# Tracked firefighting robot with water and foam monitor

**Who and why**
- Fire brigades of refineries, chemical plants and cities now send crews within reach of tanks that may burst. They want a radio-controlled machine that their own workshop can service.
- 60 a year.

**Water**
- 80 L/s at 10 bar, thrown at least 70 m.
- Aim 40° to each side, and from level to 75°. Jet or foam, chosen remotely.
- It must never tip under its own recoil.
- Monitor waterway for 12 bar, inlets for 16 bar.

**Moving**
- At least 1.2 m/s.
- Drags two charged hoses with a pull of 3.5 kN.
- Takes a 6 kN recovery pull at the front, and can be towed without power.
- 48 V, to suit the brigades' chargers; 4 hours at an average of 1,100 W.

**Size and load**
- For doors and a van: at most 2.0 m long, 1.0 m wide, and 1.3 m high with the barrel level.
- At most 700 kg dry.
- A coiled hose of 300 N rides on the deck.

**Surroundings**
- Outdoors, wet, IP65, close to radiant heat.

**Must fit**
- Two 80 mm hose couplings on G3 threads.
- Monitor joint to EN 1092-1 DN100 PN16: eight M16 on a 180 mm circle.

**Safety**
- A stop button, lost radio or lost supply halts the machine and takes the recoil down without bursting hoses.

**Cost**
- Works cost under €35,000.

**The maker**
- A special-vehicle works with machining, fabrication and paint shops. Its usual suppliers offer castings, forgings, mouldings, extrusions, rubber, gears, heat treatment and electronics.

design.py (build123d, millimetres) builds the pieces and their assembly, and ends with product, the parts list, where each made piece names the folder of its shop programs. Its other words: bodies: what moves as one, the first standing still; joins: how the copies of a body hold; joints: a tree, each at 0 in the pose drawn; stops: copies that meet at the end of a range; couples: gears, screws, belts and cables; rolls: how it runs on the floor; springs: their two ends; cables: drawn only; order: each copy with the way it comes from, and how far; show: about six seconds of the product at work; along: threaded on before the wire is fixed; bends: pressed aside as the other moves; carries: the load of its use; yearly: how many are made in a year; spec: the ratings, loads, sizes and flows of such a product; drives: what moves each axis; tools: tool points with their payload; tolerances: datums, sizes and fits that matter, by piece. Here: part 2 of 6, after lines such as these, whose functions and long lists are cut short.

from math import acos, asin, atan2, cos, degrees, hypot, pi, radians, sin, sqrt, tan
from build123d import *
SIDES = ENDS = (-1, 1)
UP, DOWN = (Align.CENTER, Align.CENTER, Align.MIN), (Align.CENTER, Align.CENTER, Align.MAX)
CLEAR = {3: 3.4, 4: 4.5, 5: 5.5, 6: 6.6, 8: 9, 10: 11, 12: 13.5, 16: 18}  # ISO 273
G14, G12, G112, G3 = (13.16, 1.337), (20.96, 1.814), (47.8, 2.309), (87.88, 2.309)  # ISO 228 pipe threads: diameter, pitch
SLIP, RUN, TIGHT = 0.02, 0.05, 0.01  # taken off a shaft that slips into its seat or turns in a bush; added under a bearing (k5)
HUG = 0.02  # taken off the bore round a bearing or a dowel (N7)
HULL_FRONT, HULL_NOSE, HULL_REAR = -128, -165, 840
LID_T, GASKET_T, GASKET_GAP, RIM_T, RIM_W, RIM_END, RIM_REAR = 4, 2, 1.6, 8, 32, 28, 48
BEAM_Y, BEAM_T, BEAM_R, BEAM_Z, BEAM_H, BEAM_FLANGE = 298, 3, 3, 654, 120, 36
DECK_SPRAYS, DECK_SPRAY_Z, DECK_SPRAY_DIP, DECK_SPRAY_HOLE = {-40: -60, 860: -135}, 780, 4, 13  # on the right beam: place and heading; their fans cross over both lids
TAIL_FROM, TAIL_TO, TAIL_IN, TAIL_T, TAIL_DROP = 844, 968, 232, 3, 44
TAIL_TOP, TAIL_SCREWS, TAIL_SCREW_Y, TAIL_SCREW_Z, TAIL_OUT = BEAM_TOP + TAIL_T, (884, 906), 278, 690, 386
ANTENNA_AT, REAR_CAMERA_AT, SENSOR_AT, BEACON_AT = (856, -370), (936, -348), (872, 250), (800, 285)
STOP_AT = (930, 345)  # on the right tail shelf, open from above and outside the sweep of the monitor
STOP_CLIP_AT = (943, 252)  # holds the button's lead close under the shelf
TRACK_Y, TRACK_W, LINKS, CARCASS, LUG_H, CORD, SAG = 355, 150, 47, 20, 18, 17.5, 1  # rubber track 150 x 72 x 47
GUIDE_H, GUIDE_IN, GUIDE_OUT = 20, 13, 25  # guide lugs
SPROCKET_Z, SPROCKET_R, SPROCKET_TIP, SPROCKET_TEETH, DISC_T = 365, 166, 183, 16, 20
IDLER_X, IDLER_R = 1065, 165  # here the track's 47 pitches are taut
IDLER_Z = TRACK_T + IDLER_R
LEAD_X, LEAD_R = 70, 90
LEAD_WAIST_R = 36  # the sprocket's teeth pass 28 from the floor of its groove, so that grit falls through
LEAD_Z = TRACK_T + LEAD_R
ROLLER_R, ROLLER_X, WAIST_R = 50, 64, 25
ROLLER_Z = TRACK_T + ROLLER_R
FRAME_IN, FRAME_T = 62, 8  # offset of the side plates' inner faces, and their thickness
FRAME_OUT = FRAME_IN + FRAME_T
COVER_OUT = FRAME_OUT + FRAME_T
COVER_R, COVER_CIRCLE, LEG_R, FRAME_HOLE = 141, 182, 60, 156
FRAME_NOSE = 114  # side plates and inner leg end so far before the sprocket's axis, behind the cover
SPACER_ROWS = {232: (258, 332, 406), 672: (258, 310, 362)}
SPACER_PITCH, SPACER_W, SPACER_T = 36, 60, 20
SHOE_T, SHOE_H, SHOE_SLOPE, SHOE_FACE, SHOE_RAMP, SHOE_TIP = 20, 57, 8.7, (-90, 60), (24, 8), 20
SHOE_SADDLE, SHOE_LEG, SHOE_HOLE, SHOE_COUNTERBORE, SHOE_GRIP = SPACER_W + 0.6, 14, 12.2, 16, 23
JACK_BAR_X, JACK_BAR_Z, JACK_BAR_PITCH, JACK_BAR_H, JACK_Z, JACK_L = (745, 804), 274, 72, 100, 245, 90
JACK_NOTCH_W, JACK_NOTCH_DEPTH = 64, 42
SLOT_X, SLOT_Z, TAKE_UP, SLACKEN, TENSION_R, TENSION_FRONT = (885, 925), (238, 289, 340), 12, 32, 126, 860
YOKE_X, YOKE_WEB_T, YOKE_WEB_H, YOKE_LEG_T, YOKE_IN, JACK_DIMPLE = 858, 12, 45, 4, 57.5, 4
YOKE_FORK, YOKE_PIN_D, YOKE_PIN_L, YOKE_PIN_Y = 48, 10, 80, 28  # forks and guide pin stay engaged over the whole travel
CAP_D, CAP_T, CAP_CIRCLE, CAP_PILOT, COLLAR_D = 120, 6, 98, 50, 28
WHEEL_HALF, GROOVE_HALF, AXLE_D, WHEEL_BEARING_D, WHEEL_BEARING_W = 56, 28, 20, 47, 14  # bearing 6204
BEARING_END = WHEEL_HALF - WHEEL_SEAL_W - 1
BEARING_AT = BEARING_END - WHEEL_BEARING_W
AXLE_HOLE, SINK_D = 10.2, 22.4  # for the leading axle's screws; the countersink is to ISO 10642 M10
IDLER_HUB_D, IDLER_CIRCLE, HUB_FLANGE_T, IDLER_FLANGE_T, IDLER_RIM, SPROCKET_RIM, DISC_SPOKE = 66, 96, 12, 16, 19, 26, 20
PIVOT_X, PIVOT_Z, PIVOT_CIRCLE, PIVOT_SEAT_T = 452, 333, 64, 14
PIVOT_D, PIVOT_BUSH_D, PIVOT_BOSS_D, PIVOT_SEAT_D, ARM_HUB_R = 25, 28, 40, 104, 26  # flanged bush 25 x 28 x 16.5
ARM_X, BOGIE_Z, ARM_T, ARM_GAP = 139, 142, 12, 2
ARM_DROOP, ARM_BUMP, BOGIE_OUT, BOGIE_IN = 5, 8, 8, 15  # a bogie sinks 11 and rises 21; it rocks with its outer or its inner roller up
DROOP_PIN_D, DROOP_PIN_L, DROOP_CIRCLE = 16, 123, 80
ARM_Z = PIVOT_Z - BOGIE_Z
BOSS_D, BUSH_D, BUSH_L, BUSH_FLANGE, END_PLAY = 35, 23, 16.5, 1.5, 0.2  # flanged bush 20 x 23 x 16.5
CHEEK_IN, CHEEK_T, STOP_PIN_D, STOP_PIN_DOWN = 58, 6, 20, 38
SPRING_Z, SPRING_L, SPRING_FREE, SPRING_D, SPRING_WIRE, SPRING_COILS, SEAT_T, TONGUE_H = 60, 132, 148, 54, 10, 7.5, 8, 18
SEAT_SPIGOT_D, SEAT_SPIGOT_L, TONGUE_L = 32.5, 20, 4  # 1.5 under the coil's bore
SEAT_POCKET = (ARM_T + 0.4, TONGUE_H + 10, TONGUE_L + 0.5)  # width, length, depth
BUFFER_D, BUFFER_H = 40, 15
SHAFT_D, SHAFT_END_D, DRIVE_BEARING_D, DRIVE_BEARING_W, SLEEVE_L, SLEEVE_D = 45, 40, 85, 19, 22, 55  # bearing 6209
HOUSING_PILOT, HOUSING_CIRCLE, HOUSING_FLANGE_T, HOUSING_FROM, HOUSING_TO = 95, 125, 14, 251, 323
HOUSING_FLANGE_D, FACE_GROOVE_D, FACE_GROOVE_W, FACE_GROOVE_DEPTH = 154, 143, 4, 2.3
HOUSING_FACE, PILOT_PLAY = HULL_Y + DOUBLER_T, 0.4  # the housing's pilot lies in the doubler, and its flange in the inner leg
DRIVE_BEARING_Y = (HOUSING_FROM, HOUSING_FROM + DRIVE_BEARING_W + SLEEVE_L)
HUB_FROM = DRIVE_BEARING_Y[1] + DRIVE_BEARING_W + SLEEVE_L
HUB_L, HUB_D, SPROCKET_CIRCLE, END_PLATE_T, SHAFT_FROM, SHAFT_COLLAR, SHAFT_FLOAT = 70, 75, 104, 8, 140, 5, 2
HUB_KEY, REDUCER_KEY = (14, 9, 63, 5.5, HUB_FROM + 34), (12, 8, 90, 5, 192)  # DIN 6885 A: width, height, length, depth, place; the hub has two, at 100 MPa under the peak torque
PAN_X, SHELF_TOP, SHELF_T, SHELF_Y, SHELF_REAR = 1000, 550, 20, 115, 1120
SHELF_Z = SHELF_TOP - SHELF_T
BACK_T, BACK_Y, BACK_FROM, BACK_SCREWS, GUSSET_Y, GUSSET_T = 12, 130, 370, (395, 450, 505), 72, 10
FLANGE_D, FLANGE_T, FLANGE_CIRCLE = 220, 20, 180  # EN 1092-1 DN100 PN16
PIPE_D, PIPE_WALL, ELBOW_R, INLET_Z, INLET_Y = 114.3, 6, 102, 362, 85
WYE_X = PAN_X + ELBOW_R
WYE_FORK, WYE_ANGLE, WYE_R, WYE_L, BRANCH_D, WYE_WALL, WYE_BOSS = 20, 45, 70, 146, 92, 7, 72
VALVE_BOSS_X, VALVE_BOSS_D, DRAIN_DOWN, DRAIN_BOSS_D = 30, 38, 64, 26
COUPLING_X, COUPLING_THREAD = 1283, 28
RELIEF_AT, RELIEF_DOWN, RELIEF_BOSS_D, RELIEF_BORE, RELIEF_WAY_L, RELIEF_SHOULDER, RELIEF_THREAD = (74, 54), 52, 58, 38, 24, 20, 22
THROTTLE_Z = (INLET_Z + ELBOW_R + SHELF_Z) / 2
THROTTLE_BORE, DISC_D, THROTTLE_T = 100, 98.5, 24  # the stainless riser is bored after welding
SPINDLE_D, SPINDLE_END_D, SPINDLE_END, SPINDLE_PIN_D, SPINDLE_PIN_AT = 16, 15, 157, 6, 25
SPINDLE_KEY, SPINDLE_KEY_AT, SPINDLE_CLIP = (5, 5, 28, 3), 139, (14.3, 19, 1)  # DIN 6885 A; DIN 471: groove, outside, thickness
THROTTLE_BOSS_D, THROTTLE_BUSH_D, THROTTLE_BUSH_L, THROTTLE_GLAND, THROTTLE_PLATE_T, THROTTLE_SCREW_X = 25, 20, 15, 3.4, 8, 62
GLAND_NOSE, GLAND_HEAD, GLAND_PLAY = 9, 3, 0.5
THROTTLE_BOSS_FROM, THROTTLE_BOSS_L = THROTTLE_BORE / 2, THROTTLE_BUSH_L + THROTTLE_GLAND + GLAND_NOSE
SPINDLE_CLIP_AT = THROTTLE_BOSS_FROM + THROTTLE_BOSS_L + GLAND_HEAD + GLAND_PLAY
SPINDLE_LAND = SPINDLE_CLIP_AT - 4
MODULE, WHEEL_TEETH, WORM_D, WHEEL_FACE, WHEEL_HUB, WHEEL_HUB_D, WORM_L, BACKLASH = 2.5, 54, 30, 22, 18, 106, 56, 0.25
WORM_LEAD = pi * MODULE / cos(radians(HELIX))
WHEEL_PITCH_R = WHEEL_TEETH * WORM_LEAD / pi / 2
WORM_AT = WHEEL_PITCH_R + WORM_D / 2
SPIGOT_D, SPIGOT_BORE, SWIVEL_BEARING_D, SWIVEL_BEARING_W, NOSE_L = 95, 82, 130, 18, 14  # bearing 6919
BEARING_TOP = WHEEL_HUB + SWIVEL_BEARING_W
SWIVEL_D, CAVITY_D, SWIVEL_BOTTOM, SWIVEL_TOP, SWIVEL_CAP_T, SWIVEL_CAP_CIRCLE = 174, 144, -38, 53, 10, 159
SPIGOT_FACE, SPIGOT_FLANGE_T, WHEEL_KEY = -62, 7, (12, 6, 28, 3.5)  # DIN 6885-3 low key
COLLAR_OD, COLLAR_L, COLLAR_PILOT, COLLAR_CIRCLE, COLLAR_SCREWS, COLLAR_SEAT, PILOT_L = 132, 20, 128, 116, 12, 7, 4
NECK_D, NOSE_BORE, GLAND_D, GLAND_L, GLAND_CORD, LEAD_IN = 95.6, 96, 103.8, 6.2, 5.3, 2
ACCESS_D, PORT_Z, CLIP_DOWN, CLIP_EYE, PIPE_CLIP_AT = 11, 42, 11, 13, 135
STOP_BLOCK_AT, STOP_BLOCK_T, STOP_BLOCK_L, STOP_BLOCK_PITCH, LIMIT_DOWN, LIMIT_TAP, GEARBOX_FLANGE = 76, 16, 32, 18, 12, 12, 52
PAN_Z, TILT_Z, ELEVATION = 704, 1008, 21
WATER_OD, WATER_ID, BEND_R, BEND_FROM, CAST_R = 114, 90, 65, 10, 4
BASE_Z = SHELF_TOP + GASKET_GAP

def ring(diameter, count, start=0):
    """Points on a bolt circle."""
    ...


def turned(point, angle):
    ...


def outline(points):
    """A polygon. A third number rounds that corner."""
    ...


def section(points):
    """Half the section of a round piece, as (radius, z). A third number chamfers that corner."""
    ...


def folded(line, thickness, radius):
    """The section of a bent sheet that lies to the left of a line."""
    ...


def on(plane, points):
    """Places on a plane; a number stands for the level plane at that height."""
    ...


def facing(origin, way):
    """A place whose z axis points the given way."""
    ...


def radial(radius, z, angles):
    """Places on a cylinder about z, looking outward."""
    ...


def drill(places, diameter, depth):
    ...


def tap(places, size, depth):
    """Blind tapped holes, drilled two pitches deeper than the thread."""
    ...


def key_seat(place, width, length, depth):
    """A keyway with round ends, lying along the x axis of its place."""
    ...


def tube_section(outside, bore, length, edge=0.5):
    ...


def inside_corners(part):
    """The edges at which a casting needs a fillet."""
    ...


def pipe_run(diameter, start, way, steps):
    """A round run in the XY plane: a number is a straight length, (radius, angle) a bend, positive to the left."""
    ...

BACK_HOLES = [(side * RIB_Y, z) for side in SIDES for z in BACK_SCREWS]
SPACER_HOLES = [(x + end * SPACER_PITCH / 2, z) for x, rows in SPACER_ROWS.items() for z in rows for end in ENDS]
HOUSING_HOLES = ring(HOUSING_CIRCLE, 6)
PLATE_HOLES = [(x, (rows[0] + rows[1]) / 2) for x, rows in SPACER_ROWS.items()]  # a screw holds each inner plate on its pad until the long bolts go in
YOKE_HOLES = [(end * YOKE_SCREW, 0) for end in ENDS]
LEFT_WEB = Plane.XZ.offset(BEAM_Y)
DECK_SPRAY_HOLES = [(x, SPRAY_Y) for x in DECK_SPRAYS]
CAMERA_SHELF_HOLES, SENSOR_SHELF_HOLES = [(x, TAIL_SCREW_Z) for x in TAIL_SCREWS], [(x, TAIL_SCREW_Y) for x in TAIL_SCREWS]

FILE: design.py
def make_camera_shelf():
    """Stands out from the left beam, so that camera and antenna lie outside the monitor's sweep."""
    with BuildPart() as plate:
        extrude(Plane.YZ.offset(TAIL_FROM) * folded([(-BEAM_Y, TAIL_TOP - TAIL_DROP), (-BEAM_Y, TAIL_TOP), (-TAIL_OUT, TAIL_TOP)], TAIL_T, TAIL_T + 1), TAIL_TO - TAIL_FROM)
        drill(on(LEFT_WEB.offset(TAIL_T), CAMERA_SHELF_HOLES), CLEAR[6], TAIL_T)
        drill(on(TAIL_TOP, [(REAR_CAMERA_AT[0] + a, REAR_CAMERA_AT[1] + b) for a, b in YOKE_HOLES]), CLEAR[6], TAIL_T)
        drill(on(TAIL_TOP, [ANTENNA_AT]), 12, TAIL_T)  # M12 x 1
    return plate.part


def make_sensor_shelf():
    """Lies on the end of the right beam, and holds the stop button out over the track."""
    with BuildPart() as plate:
        extrude(Plane.YZ.offset(TAIL_FROM) * folded([(TAIL_OUT, TAIL_TOP - TAIL_DROP / 2), (TAIL_OUT, TAIL_TOP), (TAIL_IN, TAIL_TOP)], TAIL_T, TAIL_T + 1), TAIL_TO - TAIL_FROM)
        drill(on(TAIL_TOP, SENSOR_SHELF_HOLES), CLEAR[6], TAIL_T)
        drill(on(TAIL_TOP, [SENSOR_AT]), 12, TAIL_T)  # M12 x 1
        drill(on(TAIL_TOP, [STOP_AT]), 22, TAIL_T)  # M22 x 1.5
        drill(on(TAIL_TOP, [STOP_CLIP_AT]), 5, TAIL_T)
        drill(on(TAIL_TOP, DECK_SPRAY_HOLES[1:]), DECK_SPRAY_HOLE + 2, TAIL_T)
    return plate.part


# ---------------------------------------------------------------- track frames and wheels

COVER_HOLES = [(x, SPROCKET_Z + z) for x, z in ring(COVER_CIRCLE, 8)]
PIVOT_HOLES = [(PIVOT_X + x, PIVOT_Z + z) for x, z in ring(PIVOT_CIRCLE, 4)]
JACK_BAR_HOLES = [(x, JACK_BAR_Z + end * JACK_BAR_PITCH / 2) for x in JACK_BAR_X for end in ENDS]
TENSION_HOLES = [(x, z) for x in SLOT_X for z in SLOT_Z]
CAP_HOLES = ring(CAP_CIRCLE, 6, 30)


def make_side_plate():
    with BuildPart() as plate:
        with BuildSketch():
            add(outline([(-FRAME_NOSE, 517, 130), (-FRAME_NOSE, 236, 126), (283, 236, 30), (335, 296, 60), (632, 255, 40), (668, 222, 40), (950, 222, 8), (950, 363, 8)]))
        extrude(amount=FRAME_T)
        drill(on(FRAME_T, [(0, SPROCKET_Z)]), FRAME_HOLE, FRAME_T)
        drill(on(FRAME_T, SPACER_HOLES + PIVOT_HOLES + JACK_BAR_HOLES), CLEAR[10], FRAME_T)
        drill(on(FRAME_T, COVER_HOLES + TENSION_HOLES), 10, FRAME_T)
    return plate.part


def make_inner_plate():
    """The side plate next to the hull, with windows that let mud fall out."""
    with BuildPart() as plate:
        add(make_side_plate())
        for window in ([(112, 272), (184, 272), (184, 455), (112, 465)], [(285, 300), (385, 345), (385, 425), (285, 440)], [(515, 312), (618, 298), (618, 385), (515, 402)]):
            extrude(outline([(*corner, 15) for corner in window]), FRAME_T, mode=Mode.SUBTRACT)
        drill(on(FRAME_T, PLATE_HOLES), CLEAR[10], FRAME_T)
    return plate.part


def leg_sketch():
    """A disc over the sprocket, with a leg down to the leading wheel."""
    with BuildSketch() as leg:
        with Locations((0, SPROCKET_Z)):
            Circle(COVER_R)
        with Locations((LEAD_X, LEAD_Z)):
            Circle(LEG_R)
        add(outline([(LEAD_X - LEG_R, LEAD_Z), (LEAD_X + LEG_R, LEAD_Z), (LEAD_X + LEG_R, SPROCKET_Z), (LEAD_X - LEG_R, SPROCKET_Z)]))
        for side, radius in ((-1, 45), (1, 100)):
            fillet(leg.vertices().sort_by_distance((LEAD_X + side * LEG_R, SPROCKET_Z - sqrt(COVER_R ** 2 - (LEAD_X + side * LEG_R) ** 2), 0))[0], radius)
        with Locations(*COVER_HOLES):
            Circle(CLEAR[10] / 2, mode=Mode.SUBTRACT)
        with Locations((LEAD_X, LEAD_Z)):
            Circle(AXLE_HOLE / 2, mode=Mode.SUBTRACT)
    return leg.sketch


def sprocket_cover(side):
    """The leading axle's screw is sunk flush in its outer face, and painted over."""
    with BuildPart() as cover:
        extrude(leg_sketch(), FRAME_T)
        with Locations(facing((LEAD_X, LEAD_Z, FRAME_T * (side < 0)), (0, 0, -side))):
            Cone(AXLE_HOLE / 2, SINK_D / 2, (SINK_D - AXLE_HOLE) / 2, align=DOWN, mode=Mode.SUBTRACT)
    return cover.part


def make_left_sprocket_cover():
    return sprocket_cover(-1)


def make_right_sprocket_cover():
    return sprocket_cover(1)


def make_inner_leg():
    """Its bore sits on the bearing housing's flange, so this one plate sets the leading wheel from the sprocket."""
    front = LEAD_X - LEG_R
    with BuildPart() as leg:
        with BuildSketch() as shape:
            with Locations((0, SPROCKET_Z)):
                Circle(FRAME_NOSE)
            with Locations((LEAD_X, LEAD_Z)):
                Circle(LEG_R)
            add(outline([(front, LEAD_Z), (LEAD_X + LEG_R, LEAD_Z), (LEAD_X + LEG_R, SPROCKET_Z - FRAME_NOSE, 100), (FRAME_NOSE, SPROCKET_Z), (front, SPROCKET_Z)]))
            fillet(shape.vertices().sort_by_distance((front, SPROCKET_Z - FRAME_NOSE, 0))[0], 45)
        extrude(amount=FRAME_T)
        drill(on(FRAME_T, [(0, SPROCKET_Z)]), HOUSING_FLANGE_D + PILOT_PLAY, FRAME_T)
        drill(on(FRAME_T, COVER_HOLES), CLEAR[10], FRAME_T)
        drill(on(FRAME_T, [(LEAD_X, LEAD_Z)]), AXLE_HOLE, FRAME_T)
    return leg.part


def make_tension_plate():
    low = SLOT_Z[0] - 16
    with BuildPart() as plate:
        with BuildSketch() as shape:
            with Locations((IDLER_X, IDLER_Z)):
                Circle(TENSION_R)
            shoulder = turned((0, TENSION_R), -12)
            add(outline([(TENSION_FRONT, low, 8), (IDLER_X, low), (IDLER_X + shoulder[0], IDLER_Z + shoulder[1]), (925, 360, 100), (TENSION_FRONT, 366, 8)]))
            fillet(shape.vertices().sort_by_distance((IDLER_X - TENSION_R, low, 0))[0], 8)
            for z in SLOT_Z:
                with Locations(((SLOT_X[0] - TAKE_UP + SLOT_X[1] + SLACKEN) / 2, z)):
                    SlotCenterToCenter(SLOT_X[1] + SLACKEN - SLOT_X[0] + TAKE_UP, CLEAR[10], mode=Mode.SUBTRACT)
        extrude(amount=FRAME_T)
        drill(on(FRAME_T, [(IDLER_X, IDLER_Z)]), CAP_PILOT + 0.3, FRAME_T)
        drill(on(FRAME_T, [(IDLER_X + x, IDLER_Z + z) for x, z in CAP_HOLES]), 10, FRAME_T)
    return plate.part


def make_spacer_bar():
    """Flat bar between the side plates; the frame's bolts run through it, the lowest ones carry a buffer, and the top rear one the slide shoe."""
    with BuildPart() as bar:
        Box(SPACER_W, 2 * FRAME_IN, SPACER_T)
        drill([facing((end * SPACER_PITCH / 2, FRAME_IN, 0), (0, 1, 0)) for end in ENDS], CLEAR[10], 2 * FRAME_IN)
        drill(on(SPACER_T / 2, [(0, 0)]), 8, SPACER_T)
    return bar.part


SHOE_RELIEFS = [(end * SHOE_SADDLE / 2, 0) for end in ENDS]


def slide_shoe_blank():
    """About the middle of the spacer bar's top face: a saddle over the bar, and a sloping face with a ramp at each end."""
    (run, drop), saddle = SHOE_RAMP, SHOE_SADDLE / 2
    sloped = lambda along, down: tuple(Vector(0, SHOE_H) + Vector(*turned((along, -down), -SHOE_SLOPE)))[:2]
    front, rear = ([(end * saddle, 0), (end * saddle, -SHOE_LEG, 2), (end * (saddle + SHOE_LEG), -SHOE_LEG, 6), (*sloped(x + end * run, SHOE_TIP), 4), (*sloped(x + end * run, drop), 4), (*sloped(x, 0), 30)]
                   for end, x in zip(ENDS, SHOE_FACE))
    with BuildPart() as blank:
        extrude(outline(front + rear[::-1]), SHOE_T)
    return blank.part


def make_slide_shoe():
    """The track's steel cores slide over it, between the guide lugs."""
    with BuildPart() as shoe:
        add(slide_shoe_blank())
        drill(on(SHOE_T, SHOE_RELIEFS), SHOE_HOLE, SHOE_T)
        for way, diameter in ((1, SHOE_HOLE), (-1, SHOE_COUNTERBORE)):
            drill([facing((0, SHOE_GRIP, SHOE_T / 2), (0, way, 0))], diameter, SHOE_H)
    return shoe.part


def make_jack_bar():
    """The rear one carries the jack screw; the front one stands upside down, so that its notch clears the screw's head and a spanner."""
    top, notch, floor = JACK_BAR_H / 2, JACK_NOTCH_W / 2, JACK_BAR_H / 2 - JACK_NOTCH_DEPTH
    with BuildPart() as bar:
        extrude(outline([(-FRAME_IN, -top), (FRAME_IN, -top), (FRAME_IN, top), (notch, top), (notch, floor, 10), (-notch, floor, 10), (-notch, top), (-FRAME_IN, top)]), SPACER_T / 2, both=True)
        tap([facing((end * FRAME_IN, a * JACK_BAR_PITCH / 2, 0), (end, 0, 0)) for a in ENDS for end in ENDS], 10, 20)
        drill(on(SPACER_T / 2, [(0, JACK_Z - JACK_BAR_Z)]), 12, SPACER_T)
        drill(on(SPACER_T / 2, [(end * YOKE_PIN_Y, JACK_Z - JACK_BAR_Z) for end in ENDS]), YOKE_PIN_D + 1, SPACER_T)
    return bar.part


def make_yoke_web():
    with BuildPart() as web:
        Box(YOKE_WEB_T, 2 * YOKE_IN, YOKE_WEB_H)
        drill([facing((-YOKE_WEB_T / 2, 0, 0), (-1, 0, 0))], 13, JACK_DIMPLE)
        drill([facing((-YOKE_WEB_T / 2, YOKE_PIN_Y, 0), (-1, 0, 0))], YOKE_PIN_D - HUG, YOKE_WEB_T)
    return web.part


def make_yoke_leg():
    """Leads the jack screw's push to the idler's axle."""
    half = YOKE_WEB_H / 2
    with BuildPart() as leg:
        with BuildSketch():
            add(outline([(YOKE_X - 6, JACK_Z - half, 3), (935, JACK_Z - half, 60), (IDLER_X - 40, IDLER_Z - 26, 60), (IDLER_X + YOKE_FORK, IDLER_Z - 26, 4), (IDLER_X + YOKE_FORK, IDLER_Z + 26, 4), (IDLER_X, IDLER_Z + 26, 60),
                         (960, JACK_Z + half, 60), (YOKE_X - 6, JACK_Z + half, 3)]))
            with Locations((IDLER_X + YOKE_FORK / 2 + 0.2, IDLER_Z)):
                SlotCenterToCenter(YOKE_FORK, COLLAR_D + 0.4, mode=Mode.SUBTRACT)
        extrude(amount=YOKE_LEG_T)
    return leg.part


def make_axle_cap():
    """Holds one end of the idler's axle in its tension plate. z is the offset."""
    top, bore = COVER_OUT + CAP_T, AXLE_D / 2
    with BuildPart() as cap:
        revolve(section([(0, COVER_OUT + 0.5), (bore, COVER_OUT + 0.5), (bore, CHEEK_IN, 0.5), (COLLAR_D / 2, CHEEK_IN, 0.5), (COLLAR_D / 2, FRAME_IN + 0.5), (CAP_PILOT / 2, FRAME_IN + 0.5, 1),
                         (CAP_PILOT / 2, COVER_OUT), (CAP_D / 2, COVER_OUT), (CAP_D / 2, top, 1), (0, top)]), Axis.Z)
        drill(on(top, CAP_HOLES), CLEAR[10], CAP_T)
    return cap.part


def stepped_axle(half):
    end, seat, shoulder = AXLE_D / 2 - SLIP, (AXLE_D + TIGHT) / 2, 12.5
    with BuildPart() as axle:
        revolve(section([(0, -half), (end, -half, 0.8), (end, -BEARING_END - 1), (seat, -BEARING_END), (seat, -BEARING_AT), (shoulder, -BEARING_AT), (shoulder, BEARING_AT), (seat, BEARING_AT),
                         (seat, BEARING_END), (end, BEARING_END + 1), (end, half, 0.8), (0, half)]), Axis.Z)
    return axle.part


def make_wheel_axle():
    return stepped_axle(COVER_OUT)


def make_roller_axle():
    return stepped_axle(CHEEK_IN + CHEEK_T)


def make_leading_axle():
    """Its two screws draw the legs onto the collars, and so tie them together."""
    half = FRAME_OUT - 0.5
    with BuildPart() as axle:
        add(stepped_axle(half))
        tap([facing((0, 0, end * half), (0, 0, end)) for end in ENDS], 10, 20)
    return axle.part


def wheel_collar(end):
    """Reaches from a bearing out to an offset; the wheel's seal runs on it."""
    with BuildPart() as collar:
        revolve(tube_section(COLLAR_D, AXLE_D + 0.1, end - BEARING_END), Axis.Z)
    return collar.part


def make_axle_collar():
    return wheel_collar(FRAME_OUT)


def make_seal_collar():
    return wheel_collar(CHEEK_IN)


def wheel_bore():
    """Seats for two bearings 6204 and their seals, from +z to -z."""
    seat, middle = (WHEEL_BEARING_D - HUG) / 2, 20
    return [(seat, WHEEL_HALF, 0.5), (seat, BEARING_AT), (middle, BEARING_AT), (middle, -BEARING_AT), (seat, -BEARING_AT), (seat, -WHEEL_HALF, 0.5)]


def make_roller():
    """Two rims that straddle the track's guide lugs."""
    with BuildPart() as roller:
        revolve(section([(ROLLER_R, -WHEEL_HALF, 3), (ROLLER_R, -GROOVE_HALF), (WAIST_R, -GROOVE_HALF), (WAIST_R, GROOVE_HALF), (ROLLER_R, GROOVE_HALF), (ROLLER_R, WHEEL_HALF, 3), *wheel_bore()]), Axis.Z)
    return roller.part


def make_leading_wheel():
    rim, dish, waist = WHEEL_HALF + 4, LEAD_R - 12, LEAD_WAIST_R
    with BuildPart() as wheel:
        revolve(section([(dish - 4, -WHEEL_HALF), (dish, -rim), (LEAD_R, -rim, 3), (LEAD_R, -GROOVE_HALF), (waist, -GROOVE_HALF), (waist, GROOVE_HALF), (LEAD_R, GROOVE_HALF),
                         (LEAD_R, rim, 3), (dish, rim), (dish - 4, WHEEL_HALF), *wheel_bore()]), Axis.Z)
    return wheel.part


def make_idler_hub():
    body, flange, face = IDLER_HUB_D / 2 - 0.15, 59, -DISC_T / 2
    with BuildPart() as hub:
        revolve(section([(body, -WHEEL_HALF, 1), (body, face - IDLER_FLANGE_T), (flange, face - IDLER_FLANGE_T, 1), (flange, face, 1), (body, face), (body, WHEEL_HALF, 1), *wheel_bore()]), Axis.Z)
        drill(on(face, ring(IDLER_CIRCLE, 6)), 10, IDLER_FLANGE_T)
    return hub.part


def spoke_windows(rim, bolt_circle, spokes):
    """The windows between the spokes of a disc"""
    with BuildSketch() as windows:
        Circle(rim)
        Circle(bolt_circle / 2 + 16, mode=Mode.SUBTRACT)
        with PolarLocations(0, spokes // 2, angular_range=180):
            Rectangle(3 * rim, DISC_SPOKE, mode=Mode.SUBTRACT)
        fillet(windows.vertices(), 10)
    return windows.sketch


def make_idler():
    """Runs on the track's steel cores, between the guide lugs."""
    with BuildPart() as idler:
        Cylinder(IDLER_R, DISC_T)
        extrude(spoke_windows(IDLER_R - IDLER_RIM, IDLER_CIRCLE, 6), DISC_T, both=True, mode=Mode.SUBTRACT)
        drill(on(DISC_T / 2, [(0, 0)]), IDLER_HUB_D, DISC_T)
        drill(on(DISC_T / 2, ring(IDLER_CIRCLE, 6)), CLEAR[10], DISC_T)
    return idler.part


# ---------------------------------------------------------------- suspension

def make_pivot_seat():
    with BuildPart() as seat:
        revolve(tube_section(PIVOT_SEAT_D, PIVOT_D, PIVOT_SEAT_T), Axis.Z)
        drill(on(PIVOT_SEAT_T, ring(DROOP_CIRCLE, 4, 45)), DROOP_PIN_D + 0.5, PIVOT_SEAT_T)
        drill(on(PIVOT_SEAT_T, ring(PIVOT_CIRCLE, 4)), 10, PIVOT_SEAT_T)
    return seat.part


def pin_section(diameter, half):
    return section([(0, -half), (diameter / 2, -half, 1), (diameter / 2, half, 1), (0, half)])


def make_pivot_pin():
    with BuildPart() as pin:
        revolve(pin_section(PIVOT_D - RUN, FRAME_IN - 0.5), Axis.Z)
    return pin.part


def make_droop_pin():
    """Lies in both pivot seats and in the slot of a swing arm, and takes the spring when the bogie hangs."""
    with BuildPart() as pin:
        revolve(pin_section(DROOP_PIN_D, DROOP_PIN_L / 2), Axis.Z)
    return pin.part


def make_bogie_pin():
    with BuildPart() as pin:
        revolve(pin_section(AXLE_D - RUN, CHEEK_IN), Axis.Z)
        tap([facing((0, 0, end * CHEEK_IN), (0, 0, end)) for end in ENDS], 10, 16)
    return pin.part


def make_bogie_stop():
    half = CHEEK_IN + CHEEK_T
    with BuildPart() as pin:
        revolve(section([(0, -half), (3.9, -half, 0.5), (3.9, END_PLAY - CHEEK_IN), (STOP_PIN_D / 2, END_PLAY - CHEEK_IN), (STOP_PIN_D / 2, CHEEK_IN - END_PLAY), (3.9, CHEEK_IN - END_PLAY),
                         (3.9, half, 0.5), (0, half)]), Axis.Z)
    return pin.part


def make_bogie_cheek():
    """About the bogie's pivot."""
    axle = ROLLER_Z - BOGIE_Z
    with BuildPart() as cheek:
        extrude(outline([(-ROLLER_X - 22, axle - 22, 19), (ROLLER_X + 22, axle - 22, 19), (ROLLER_X + 22, axle + 17, 19), (38, axle + 32, 25), (16, 26, 19), (-16, 26, 19), (-38, axle + 32, 25),
                         (-ROLLER_X - 22, axle + 17, 19)]), CHEEK_T)
        drill(on(CHEEK_T, [(0, 0)]), CLEAR[10], CHEEK_T)
        drill(on(CHEEK_T, [(end * ROLLER_X, axle) for end in ENDS]), AXLE_D, CHEEK_T)
        drill(on(CHEEK_T, [(0, -STOP_PIN_DOWN)]), 8, CHEEK_T)
    return cheek.part


BUFFER_X = min(SPACER_ROWS) - PIVOT_X  # from the pivot to the face of a buffer
BUFFER_Z = SPACER_ROWS[min(SPACER_ROWS)][0] - SPACER_T / 2 - BUFFER_H - PIVOT_Z
HORN_X = SPRING_L / 2 + SEAT_T
ARM_TOOLING_HOLES = [(-95, -25), (-40, 5)]  # they hold the arm while its edges are broken, and lie behind the side plate


def make_swing_arm():
    """About the main pivot: a horn for the spring, a slot for the droop pin, a jaw under the buffer, and the bogie's eye with its stop slot."""
    jaw = [turned(p, ARM_BUMP) for p in ((BUFFER_X + 44, BUFFER_Z), (BUFFER_X - 16, BUFFER_Z), (BUFFER_X - 16, BUFFER_Z - 12))]
    low, top, tip = SPRING_Z - TONGUE_H / 2, SPRING_Z + TONGUE_H / 2, TONGUE_L - HORN_X
    with BuildPart() as arm:
        with BuildSketch():
            Circle(ARM_HUB_R)
            add(outline([(0, 22), (-HORN_X, 22, 5), (-HORN_X, low), (tip, low, 1), (tip, top, 1), (-HORN_X, top), (-HORN_X, SPRING_Z + 18, 3), (-HORN_X - 30, SPRING_Z + 4, 15), (-120, -40, 40),
                         (*jaw[0], 10), (*jaw[1], 2), (*jaw[2], 5), (-ARM_X - 27, -ARM_Z + 25, 20), (-ARM_X - 26, -ARM_Z - 60, 18), (-ARM_X + 26, -ARM_Z - 60, 18), (-ARM_X + 30, -ARM_Z - 10, 30),
                         (12, -70, 30), (12, 0)]))
            with Locations((0, 0)):
                Circle(PIVOT_BOSS_D / 2 + 0.15, mode=Mode.SUBTRACT)
                SlotArc(Edge.make_circle(DROOP_CIRCLE / 2, start_angle=225 - ARM_DROOP + 0.4, end_angle=225 + ARM_BUMP + 4), DROOP_PIN_D + 0.6, mode=Mode.SUBTRACT)
            with Locations((-ARM_X, -ARM_Z)):
                Circle(BOSS_D / 2 + 0.15, mode=Mode.SUBTRACT)
                SlotArc(Edge.make_circle(STOP_PIN_DOWN, start_angle=270 - BOGIE_OUT + 0.4, end_angle=270 + BOGIE_IN - 0.4), STOP_PIN_D + 0.6, mode=Mode.SUBTRACT)
        extrude(amount=ARM_T)
        drill(on(ARM_T, ARM_TOOLING_HOLES), CLEAR[6], ARM_T)
    return arm.part


PIVOT_BOSS_FROM = BUSH_FLANGE + END_PLAY / 2
PIVOT_BOSS_L = FRAME_IN - PIVOT_SEAT_T - 2 * BUSH_FLANGE - 1.5 * END_PLAY
BOGIE_BOSS_HALF = CHEEK_IN - BUSH_FLANGE - END_PLAY


def make_pivot_boss():
    with BuildPart() as tube:
        revolve(tube_section(PIVOT_BOSS_D, PIVOT_BUSH_D, PIVOT_BOSS_L), Axis.Z)
    return tube.part


def make_bogie_boss():
    with BuildPart() as tube:
        revolve(tube_section(BOSS_D, BUSH_D, 2 * BOGIE_BOSS_HALF), Axis.Z)
    return tube.part


SEAT_POCKET_AT = Plane((ARM_GAP + ARM_T / 2, 0, 0), x_dir=(0, 1, 0), z_dir=(0, 0, -1))


def make_spring_seat():
    """Its spigot centres the spring's end coil, and tapers so that the next coils can lean. A pocket in its back sets it on the horn's tongue for welding."""
    spigot, top = SEAT_SPIGOT_D / 2, SEAT_T + SEAT_SPIGOT_L
    with BuildPart() as seat:
        revolve(section([(0, 0), (SPRING_D / 2, 0, 0.5), (SPRING_D / 2, SEAT_T, 0.5), (spigot, SEAT_T), (spigot, SEAT_T + 0.8 * SPRING_WIRE), (spigot - 3, top), (0, top)]), Axis.Z)
        key_seat(SEAT_POCKET_AT, *SEAT_POCKET)
    return seat.part


def make_spring():
    """Its ends are closed and ground."""
    with BuildPart() as spring:
        Cylinder(SPRING_D / 2, SPRING_L, align=UP)
        Cylinder(SPRING_D / 2 - SPRING_WIRE, SPRING_L, align=UP, mode=Mode.SUBTRACT)
    return spring.part


# ---------------------------------------------------------------- tracks and their drives

def track_arcs():
    """The line of the track's cords, as arcs (centre, radius, from, to) joined by straights: sprocket, leading wheel, idler, and the sag of the top run."""
    sprocket, lead, idler = (Vector(0, SPROCKET_Z), SPROCKET_R + CORD), (Vector(LEAD_X, LEAD_Z), LEAD_R + CORD), (Vector(IDLER_X, IDLER_Z), IDLER_R + CORD)
    span = idler[0] - sprocket[0]
    sag_r = span.length ** 2 / (8 * SAG)
    a, b = sag_r + sprocket[1], sag_r + idler[1]
    centre = sprocket[0] + span.normalized().rotate(Axis.Z, degrees(acos((a * a + span.length ** 2 - b * b) / (2 * a * span.length)))) * a
    bearing = lambda v: degrees(atan2(v.Y, v.X))
    drop = lead[0] - sprocket[0]
    front = bearing(drop) + 360 - degrees(acos((sprocket[1] - lead[1]) / drop.length))
    first, last = bearing(centre - sprocket[0]), bearing(centre - idler[0])
    return [(*sprocket, first, front), (*lead, front, 270), (*idler, -90, last), (centre, -sag_r, last, first)]


def track_line(out=0.0):
    """A closed line that lies so far outside the cords."""
    arcs = [[centre + Vector(*turned((radius + out, 0), angle)) for angle in (start, (start + stop) / 2, stop)] for centre, radius, start, stop in track_arcs()]
    edges = [Edge.make_three_point_arc(*points) for points in arcs]
    return Wire([edges[0], Edge.make_line(arcs[0][2], arcs[1][0]), edges[1], Edge.make_line(arcs[1][2], arcs[2][0]), edges[2], edges[3]])


def track_place(along):
    """A place on the cords so far from the sprocket's foremost point: x along the track, z outward, y across it."""
    arcs = track_arcs()
    spot = lambda centre, radius, angle: centre + Vector(*turned((radius, 0), angle))
    along += radians(180 - arcs[0][2]) * arcs[0][1]
    while True:
        for (centre, radius, start, stop), following in zip(arcs, arcs[1:] + arcs[:1]):
            bend, end = radians(stop - start) * radius, spot(centre, radius, stop)
            straight = (spot(*following[:3]) - end).length
            if along < bend + straight:
                angle = start + degrees(min(along, bend) / radius)
                way = Vector(*turned((0, 1), angle))
                return Plane(spot(centre, radius, angle) + way * max(along - bend, 0), x_dir=way, z_dir=Vector(*turned((1, 0), angle))).location
            along -= bend + straight


def make_track():
    """Rubber track on steel cores: staggered tread bars, two guide lugs on each core, and a window for a tooth between the cores."""
    # Cores and cords lie inside the rubber and are not drawn
    pitch, half, inner, skin = track_line().length / LINKS, TRACK_W / 2, -CORD, CARCASS - CORD
    with BuildPart() as bar:
        loft([Plane.XY.offset(z) * outline([(-20 - w, 13), (-20 + w, 13), (14 + w, half - edge), (14 - w, half - edge)]) for z, w, edge in ((skin - 9, 22, 0.5), (skin + LUG_H + 1, 10, 7))], ruled=True)
    with BuildPart() as guide:
        extrude(Plane.XZ * outline([(-14, inner + 4), (14, inner + 4), (7, inner - GUIDE_H), (-7, inner - GUIDE_H)]), (GUIDE_OUT - GUIDE_IN) / 2, both=True)
    bars = (bar.part, bar.part.mirror(Plane.XZ))
    with BuildPart() as track:
        extrude(Face(track_line(skin), [track_line(inner)]), half, both=True)
        add([track_place((k + 0.25 + 0.5 * side) * pitch) * bars[side] for k in range(LINKS) for side in (0, 1)])
        add([track_place((k + 0.5) * pitch) * Pos(0, side * (GUIDE_IN + GUIDE_OUT) / 2) * guide.part for k in range(LINKS) for side in SIDES])
        with Locations(*(track_place(k * pitch) for k in range(LINKS))):
            Box(38, 24, 50, mode=Mode.SUBTRACT)
        extrude(Face(track_line(skin + LUG_H)), TRACK_W, both=True, mode=Mode.INTERSECT)
    return track.part


def make_sprocket():
    root = degrees(asin(14 / SPROCKET_R))
    with BuildPart() as sprocket:
        with BuildSketch():
            Circle(SPROCKET_R)
            tooth = outline([turned((SPROCKET_R, 0), -root), (SPROCKET_TIP, -7, 4), (SPROCKET_TIP, 7, 4), turned((SPROCKET_R, 0), root), (SPROCKET_R - 10, 0)])
            with PolarLocations(0, SPROCKET_TEETH):
                add(tooth)
            Circle(HUB_D / 2, mode=Mode.SUBTRACT)
        extrude(amount=DISC_T / 2, both=True)
        extrude(spoke_windows(SPROCKET_R - SPROCKET_RIM, SPROCKET_CIRCLE, 8), DISC_T, both=True, mode=Mode.SUBTRACT)
        drill(on(DISC_T / 2, ring(SPROCKET_CIRCLE, 6)), CLEAR[10], DISC_T)
    return sprocket.part


def make_sprocket_hub():
    width, height, _, depth, _ = HUB_KEY
    with BuildPart() as hub:
        revolve(section([(SHAFT_D / 2, 0, 0.5), (64, 0, 1), (64, HUB_FLANGE_T, 1), (HUB_D / 2 - 0.15, HUB_FLANGE_T), (HUB_D / 2 - 0.15, HUB_L, 1), (SHAFT_D / 2, HUB_L, 0.5)]), Axis.Z)
        Box(SHAFT_D + 2 * (height - depth + 0.3), width, HUB_L, align=UP, mode=Mode.SUBTRACT)
        drill(on(HUB_FLANGE_T, ring(SPROCKET_CIRCLE, 6)), 10, HUB_FLANGE_T)
    return hub.part


SHAFT_KEYS = ((1, SHAFT_END_D, REDUCER_KEY), (1, SHAFT_D, HUB_KEY), (-1, SHAFT_D, HUB_KEY))


def make_drive_shaft():
    """Its own two bearings locate it, and it floats on its key in the reducer's hollow shaft. z is the distance from the robot's middle."""
    seat, end, collar, top = (SHAFT_D + TIGHT) / 2, (SHAFT_END_D - SLIP) / 2, HOUSING_FROM - SHAFT_COLLAR, HUB_FROM + HUB_L - 1
    with BuildPart() as shaft:
        revolve(section([(0, SHAFT_FROM), (end, SHAFT_FROM, 1), (end, collar), (26, collar), (26, HOUSING_FROM), (seat, HOUSING_FROM), (seat, HUB_FROM - SLEEVE_L),
                         (SHAFT_D / 2 - SLIP, HUB_FROM - SLEEVE_L + 1), (SHAFT_D / 2 - SLIP, top, 1), (0, top)]), Axis.Z)
        for way, diameter, (width, _, length, depth, z) in SHAFT_KEYS:
            key_seat(facing((way * diameter / 2, 0, z), (way, 0, 0)), width, length, depth)
        tap([Pos(0, 0, top)], 12, 24)
    return shaft.part


def make_bearing_housing():
    """Two bearings and a lip seal. z is the distance from the robot's middle."""
    seat, flange, shoulder = (DRIVE_BEARING_D - HUG) / 2, HOUSING_FACE + HOUSING_FLANGE_T, HOUSING_FROM + DRIVE_BEARING_W
    with BuildPart() as housing:
        revolve(section([(seat, HOUSING_FROM, 0.5), (HOUSING_PILOT / 2 - SLIP, HOUSING_FROM, 1), (HOUSING_PILOT / 2 - SLIP, HOUSING_FACE), (HOUSING_FLANGE_D / 2, HOUSING_FACE), (HOUSING_FLANGE_D / 2, flange, 1), (52, flange), (52, HOUSING_TO, 1),
                         (seat, HOUSING_TO, 1), (seat, DRIVE_BEARING_Y[1]), (38, DRIVE_BEARING_Y[1]), (38, shoulder), (seat, shoulder)]), Axis.Z)
        with BuildSketch(Plane.XY.offset(HOUSING_FACE)):  # for an O-ring 140 x 3, outside the screws
            Circle((FACE_GROOVE_D + FACE_GROOVE_W) / 2)
            Circle((FACE_GROOVE_D - FACE_GROOVE_W) / 2, mode=Mode.SUBTRACT)
        extrude(amount=FACE_GROOVE_DEPTH, mode=Mode.SUBTRACT)
        drill(on(flange, HOUSING_HOLES), CLEAR[8], HOUSING_FLANGE_T)
    return housing.part


def make_shaft_sleeve():
    with BuildPart() as sleeve:
        revolve(tube_section(SLEEVE_D, SHAFT_D + 0.1, SLEEVE_L), Axis.Z)
    return sleeve.part

def make_end_plate():
    with BuildPart() as plate:
        Cylinder(32, END_PLATE_T, align=UP)
        drill(on(END_PLATE_T, [(0, 0)]), CLEAR[12], END_PLATE_T)
    return plate.part


# ---------------------------------------------------------------- manifold

FLANGE_HOLES = ring(FLANGE_CIRCLE, 8, 22.5)


def make_shelf():
    """Carries the monitor on a DN100 PN16 hole pattern. About the pan axis."""
    front, rear = HULL_REAR + BACK_T - PAN_X, SHELF_REAR - PAN_X
    with BuildPart() as shelf:
        extrude(outline([(front, -SHELF_Y), (rear, -SHELF_Y, 10), (rear, SHELF_Y, 10), (front, SHELF_Y)]), SHELF_T)
        drill(on(SHELF_T, [(0, 0)]), PIPE_D - 2 * PIPE_WALL, SHELF_T)
        drill(on(SHELF_T, FLANGE_HOLES), 16, SHELF_T)
        tap([facing((end * THROTTLE_SCREW_X, SHELF_Y, SHELF_T / 2), (0, 1, 0)) for end in ENDS], 8, 16)
    return shelf.part


def make_back_plate():
    with BuildPart() as plate:
        extrude(outline([(-BACK_Y, BACK_FROM, 10), (BACK_Y, BACK_FROM, 10), (BACK_Y, SHELF_TOP + 10, 10), (-BACK_Y, SHELF_TOP + 10, 10)]), BACK_T)
        drill(on(BACK_T, BACK_HOLES), CLEAR[12], BACK_T)
        extrude(outline([(-50, BACK_FROM + 30, 15), (50, BACK_FROM + 30, 15), (50, SHELF_Z - 25, 15), (-50, SHELF_Z - 25, 15)]), BACK_T, mode=Mode.SUBTRACT)
    return plate.part


def make_gusset():
    x, low = HULL_REAR + BACK_T, BACK_FROM + 12
    with BuildPart() as gusset:
        extrude(outline([(x, low), (x + 15, low), (x + 90, SHELF_Z - 15), (x + 90, SHELF_Z), (x + 10, SHELF_Z), (x, SHELF_Z - 10)]), GUSSET_T / 2, both=True)
    return gusset.part


RISER_L, RISER_MOUTH = SHELF_Z - INLET_Z - ELBOW_R, 1


def riser_section(stock=0.0):
    """Its mouths open to the bore of the elbow and the shelf; stock lies in the bore."""
    bore, mouth = THROTTLE_BORE / 2 - stock, RISER_MOUTH + stock
    return section([(bore, 0, mouth), (PIPE_D / 2, 0, 3), (PIPE_D / 2, RISER_L, 0.5), (bore, RISER_L, mouth)])


def make_riser():
    with BuildPart() as pipe:
        revolve(riser_section(), Axis.Z)
        drill(radial(PIPE_D / 2, RISER_L / 2, (90, 270)), THROTTLE_BOSS_D, 2 * PIPE_WALL)
    return pipe.part


def make_throttle_boss():
    """Holds a pressed bush, and outside it an O-ring and its gland."""
    with BuildPart() as tube:
        revolve(tube_section(THROTTLE_BOSS_D - 0.2, THROTTLE_BUSH_D, THROTTLE_BOSS_L), Axis.Z)
    return tube.part


def make_throttle_gland():
    """Slips in behind the O-ring, and is kept by a circlip on the spindle: the ring is changed with the spindle in place. z = 0 is the boss's end."""
    bore, nose, head = SPINDLE_D / 2 + RUN, THROTTLE_BUSH_D / 2 - RUN, 12
    with BuildPart() as gland:
        revolve(section([(bore, -GLAND_NOSE), (nose, -GLAND_NOSE, 0.3), (nose, 0), (head, 0), (head, GLAND_HEAD, 0.5), (bore, GLAND_HEAD)]), Axis.Z)
    return gland.part


def make_throttle_disc():
    """Shut, it still passes a few litres a second, so that it never stops the hoses dead."""
    rim, half = DISC_D / 2, THROTTLE_T / 2
    with BuildPart() as disc:
        revolve(section([(0, -half), (rim - 2, -half), (rim, -3), (rim, 3), (rim - 2, half), (0, half)]), Axis.Z)
        drill(radial(rim, 0, [90]), SPINDLE_D, DISC_D)
        drill(on(half, [(0, end * SPINDLE_PIN_AT) for end in ENDS]), SPINDLE_PIN_D - HUG, THROTTLE_T)
    return disc.part


def make_throttle_spindle():
    """z runs to the right from the riser's axis, and +x is the top. The O-rings go on last: they pass free over the thinner ends with their grooves and keyway, and ride up a lead-in."""
    radius, end, start, land = (SPINDLE_D - RUN) / 2, (SPINDLE_END_D - RUN) / 2, -SPINDLE_CLIP_AT - 4, SPINDLE_LAND
    left, right = (groove(end, SPINDLE_CLIP[0] / 2, side * (SPINDLE_CLIP_AT + SPINDLE_CLIP[2] / 2), SPINDLE_CLIP[2] + 0.1) for side in SIDES)
    with BuildPart() as spindle:
        revolve(section([(0, start), (end, start, 0.5), *left, (end, -land - 2), (radius, -land), (radius, land), (end, land + 2), *right, (end, SPINDLE_END, 0.5), (0, SPINDLE_END)]), Axis.Z)
        key_seat(facing((SPINDLE_END_D / 2, 0, SPINDLE_KEY_AT), (1, 0, 0)), SPINDLE_KEY[0], *SPINDLE_KEY[2:])
        drill([place for side in SIDES for place in radial(SPINDLE_D / 2, side * SPINDLE_PIN_AT, [0])], SPINDLE_PIN_D, SPINDLE_D)
    return spindle.part


THROTTLE_HOLES = ring(50, 4, 45)  # ISO 5211 F05
THROTTLE_PLATE_HOLES = [(SHELF_TOP - SHELF_T / 2 - THROTTLE_Z, end * THROTTLE_SCREW_X) for end in ENDS]


def make_throttle_plate():
    """Hangs the actuator on the shelf's edge. About the spindle; +x is the top."""
    top, wide = SHELF_TOP - THROTTLE_Z + 3, THROTTLE_SCREW_X + 14
    with BuildPart() as plate:
        extrude(outline([(top, -wide, 5), (top, wide, 5), (top - 26, wide, 10), (-34, 34, 15), (-34, -34, 15), (top - 26, -wide, 10)]), THROTTLE_PLATE_T)
        drill(on(THROTTLE_PLATE_T, [(0, 0)]), 26, THROTTLE_PLATE_T)
        drill(on(THROTTLE_PLATE_T, THROTTLE_HOLES), CLEAR[6], THROTTLE_PLATE_T)
        drill(on(THROTTLE_PLATE_T, THROTTLE_PLATE_HOLES), CLEAR[8], THROTTLE_PLATE_T)
    return plate.part


def make_weld_elbow():
    """ASME B16.9 short radius elbow, 4 inch."""
    with BuildPart() as elbow:
        add(pipe_run(PIPE_D, (0, ELBOW_R), (0, -1), [(ELBOW_R, 90)]))
        add(pipe_run(PIPE_D - 2 * PIPE_WALL, (0, ELBOW_R), (0, -1), [(ELBOW_R, 90)]), mode=Mode.SUBTRACT)
    return elbow.part


def wye_body(wall=0.0, past=0.0):
    """The outside of the wye, or with a wall its waterway; past lengthens its three ends."""
    slant = (INLET_Y - WYE_R * (1 - cos(radians(WYE_ANGLE)))) / sin(radians(WYE_ANGLE))
    tail = WYE_L - WYE_FORK - slant * cos(radians(WYE_ANGLE)) - WYE_R * sin(radians(WYE_ANGLE))
    trunk = PIPE_D / 2 - wall
    with BuildPart() as wye:
        with BuildSketch(Plane.XZ):
            with BuildLine():
                Polyline((WYE_FORK, trunk), (-past, trunk), (-past, 0), (WYE_FORK + trunk, 0))
                RadiusArc((WYE_FORK + trunk, 0), (WYE_FORK, trunk), -trunk)
            make_face()
        revolve(axis=Axis.X)
        for side in SIDES:
            add(pipe_run(BRANCH_D - 2 * wall, Vector(WYE_FORK, 0) + Vector(*turned((25, 0), side * WYE_ANGLE)), turned((1, 0), side * WYE_ANGLE), [slant - 25, (WYE_R, -side * WYE_ANGLE), tail + past]))
    return wye.part


def wye_blank():
    with BuildPart() as wye:
        add(wye_body())
        with Locations((VALVE_BOSS_X, 0, 0)):
            Cone(VALVE_BOSS_D / 2 + 3, VALVE_BOSS_D / 2, WYE_BOSS, align=UP)
            Cone(DRAIN_BOSS_D / 2, DRAIN_BOSS_D / 2 + 3, DRAIN_DOWN, align=DOWN)
        with Locations(RELIEF_AT):
            Cone(RELIEF_BOSS_D / 2, RELIEF_BOSS_D / 2 + 2, RELIEF_DOWN, align=DOWN)
        fillet(inside_corners(wye.solid()), CAST_R)
    return wye.part


RELIEF_PORT = facing((*RELIEF_AT, -RELIEF_DOWN), (0, 0, -1))


def make_inlet_wye():
    """Joins the two inlets; a boss on top feeds the sprays, and two below take the drain cock and the relief valve."""
    with BuildPart() as wye:
        add(wye_blank())
        add(wye_body(WYE_WALL, 1), mode=Mode.SUBTRACT)
        drill(on(WYE_BOSS, [(VALVE_BOSS_X, 0)]), G12[0], 30)  # G1/2
        drill([facing((VALVE_BOSS_X, 0, -DRAIN_DOWN), (0, 0, -1))], G14[0], 22)  # G1/4
        drill([RELIEF_PORT], RELIEF_BORE, RELIEF_WAY_L)
    return wye.part


NIPPLE_SHOULDER = COUPLING_X - WYE_X - WYE_L


def weld_nipple(outside, bore, size, shoulder, length):
    """A stub with a weld bevel, and a pipe thread behind a relief."""
    thread, relief, top = size[0] / 2, round(size[0] / 2 - 2), shoulder + length
    with BuildPart() as nipple:
        revolve(section([(bore / 2, 0), (outside / 2, 0, 2), (outside / 2, shoulder), (relief, shoulder), (relief, shoulder + 5), (thread, shoulder + 5), (thread, top, 1.6), (bore / 2, top)]), Axis.Z)
    return nipple.part


def make_inlet_nipple():
    return weld_nipple(BRANCH_D, BRANCH_D - 2 * WYE_WALL, G3, NIPPLE_SHOULDER, COUPLING_THREAD)  # G3


def make_relief_nipple():
    return weld_nipple(RELIEF_BOSS_D - 6, RELIEF_BORE, G112, RELIEF_SHOULDER, RELIEF_THREAD)  # G1 1/2


def make_flange_gasket():
    with BuildPart() as gasket:
        Cylinder(FLANGE_D / 2, GASKET_T, align=UP)
        drill(on(GASKET_T, [(0, 0)]), 104, GASKET_T)
        drill(on(GASKET_T, FLANGE_HOLES), CLEAR[16], GASKET_T)
    return gasket.part


# ---------------------------------------------------------------- monitor

COLLAR_HOLES = ring(COLLAR_CIRCLE, COLLAR_SCREWS)
SWIVEL_CAP_HOLES = ring(SWIVEL_CAP_CIRCLE, 8)[1:]  # the stop block stands in the eighth's place, so the cap fits one way only
SEAL_DEPTH = NOSE_L + 1
PAN_LIMITS = (-70, 70)  # limit bolts round the base, whose heads the stop block meets a little past the range
TILT_LIMITS = (-20, 105)  # and round the outlet elbow
STOP_BLOCK_HOLES = [(STOP_BLOCK_AT, end * STOP_BLOCK_PITCH / 2) for end in ENDS]
BASE_H = PAN_Z + SPIGOT_FACE - BASE_Z


def seal_bore(top):
    """The bore for a spigot's fixed end, with a 30 degree lead-in for its O-ring."""
    return [(SPIGOT_D / 2 + LEAD_IN * tan(radians(30)), top), (SPIGOT_D / 2, top - LEAD_IN), (SPIGOT_D / 2, top - SEAL_DEPTH)]


PORT = facing((0, COLLAR_OD / 2 + 5, PORT_Z), (0, 1, 0))  # for the pressure transmitter


def make_monitor_base():
    """Foot to EN 1092-1 DN100 PN16."""
    neck = BASE_H - COLLAR_L - 4
    with BuildPart() as base:
        revolve(section([(51, 0), (FLANGE_D / 2, 0, 1), (FLANGE_D / 2, FLANGE_T, 2), (72, FLANGE_T), (COLLAR_OD / 2, neck), (COLLAR_OD / 2, BASE_H, 1), *seal_bore(BASE_H),
                         (SPIGOT_BORE / 2, BASE_H - SEAL_DEPTH), (SPIGOT_BORE / 2, neck - 6)]), Axis.Z)
        drill(on(FLANGE_T, FLANGE_HOLES), CLEAR[16], FLANGE_T)
        drill(on(FLANGE_T, SWIVEL_CAP_HOLES), ACCESS_D, FLANGE_T)  # a straight driver passes to the swivel cap's screws
        drill([PORT], G14[0], 32)  # G1/4
        tap(on(BASE_H, COLLAR_HOLES), 6, 15)
        tap(radial(COLLAR_OD / 2, BASE_H - LIMIT_DOWN, PAN_LIMITS), 8, LIMIT_TAP)
    return base.part


def groove(face, floor, z, width, *lip):
    """Four corners of a section, upward; face and floor are radii. A fifth number chamfers both lips."""
    return [(face, z - width / 2, *lip), (floor, z - width / 2), (floor, z + width / 2), (face, z + width / 2, *lip)]


def seal_groove(z, bore, gap=RUN):
    """For an O-ring of 3.55 that seals in a bore."""
    return groove(bore / 2 - gap, bore / 2 - 2.95, z, 4.4)


SEAL_Z = SPIGOT_FACE - NOSE_L / 2


def make_spigot():
    """The hollow axle of a swivel. Both seals run on its plain nose, which ends in a 20 degree lead-in."""
    seat, nose, flange = (SPIGOT_D + TIGHT) / 2, SPIGOT_D / 2 - RUN, SPIGOT_FACE + SPIGOT_FLANGE_T
    low, top = SPIGOT_FACE - NOSE_L, SWIVEL_TOP + NOSE_L
    with BuildPart() as spigot:
        revolve(section([(SPIGOT_BORE / 2, low), (nose, low, 1), *seal_groove(SEAL_Z, SPIGOT_D), (nose, SPIGOT_FACE), (COLLAR_OD / 2, SPIGOT_FACE), (COLLAR_OD / 2, flange, 0.5), (51.5, flange), (51.5, -BEARING_TOP),
                         (seat, -BEARING_TOP), (seat, BEARING_TOP), (45.75, BEARING_TOP), (45.75, BEARING_TOP + 3.15), (nose, BEARING_TOP + 3.15),  # groove to DIN 471
                         (nose, top - 4), (nose - 1.4, top), (SPIGOT_BORE / 2, top)]), Axis.Z)
        key_seat(facing((SPIGOT_D / 2, 0, 0), (1, 0, 0)), WHEEL_KEY[0], WHEEL_KEY[2], WHEEL_KEY[3])
        drill(on(flange, COLLAR_HOLES), CLEAR[6], SPIGOT_FLANGE_T)
    return spigot.part


def flank_point(z, way, radius):
    """A point of one flank of the wheel's gap at -y, in the plane z. There the worm is a curved rack, and the flank is what that rack rolls out."""
    near, far, rise, lean = WORM_D / 2 - 7, WORM_D / 2 + 4.5, WORM_LEAD / (2 * pi), way * tan(radians(20))
    for _ in range(30):
        reach = (near + far) / 2
        out, depth = hypot(z, reach), reach - WORM_D / 2
        x = depth / (rise * z / out ** 2 + lean * reach / out)
        near, far = (reach, far) if hypot(x, WHEEL_PITCH_R - depth) > radius else (near, reach)
    along = rise * atan2(z, reach) + way * (WORM_LEAD / 2 + BACKLASH) / 2 - lean * (out - WORM_D / 2)
    return turned((x, depth - WHEEL_PITCH_R), degrees((along - x) / WHEEL_PITCH_R))


def tooth_outline(z):
    """The wheel's teeth in the plane z: root and tip follow the worm round."""
    root = WORM_AT - sqrt((WORM_D / 2 + 1.25 * MODULE) ** 2 - z ** 2)
    tip = min(WORM_AT - sqrt((WORM_D / 2 - MODULE) ** 2 - z ** 2), WHEEL_PITCH_R + 1.4 * MODULE)
    flanks = [[flank_point(z, way, radius) for radius in (root, (root + tip) / 2, tip)] for way in ENDS]
    step, edges = 360 / WHEEL_TEETH, []
    for k in range(WHEEL_TEETH):
        fall, rise = ([(*turned(point, k * step), z) for point in flank] for flank in flanks)
        edges += [Edge.make_three_point_arc(*fall[::-1]), Edge.make_line(fall[0], rise[0]), Edge.make_three_point_arc(*rise), Edge.make_line(rise[2], (*turned(flanks[0][2], (k + 1) * step), z))]
    return Wire(edges)


def make_worm_wheel():
    """Throated, so that it bears on the worm along lines: about 230 MPa at the rated torque. A gear cutter sells it bored and keyed."""
    width, height, _, depth = WHEEL_KEY
    with BuildPart() as wheel:
        add(Solid.make_loft([tooth_outline(k * WHEEL_FACE / 4) for k in range(-2, 3)]))
        Cylinder(WHEEL_HUB_D / 2, 2 * WHEEL_HUB)
        revolve(section([(0, -WHEEL_HUB), (SPIGOT_D / 2 + 0.5, -WHEEL_HUB), (SPIGOT_D / 2, 0.5 - WHEEL_HUB), (SPIGOT_D / 2, WHEEL_HUB - 0.5), (SPIGOT_D / 2 + 0.5, WHEEL_HUB), (0, WHEEL_HUB)]), Axis.Z, mode=Mode.SUBTRACT)
        Box(SPIGOT_D / 2 + height - depth + 0.3, width, 2 * WHEEL_HUB, align=(Align.MIN, Align.CENTER, Align.CENTER), mode=Mode.SUBTRACT)
    return wheel.part
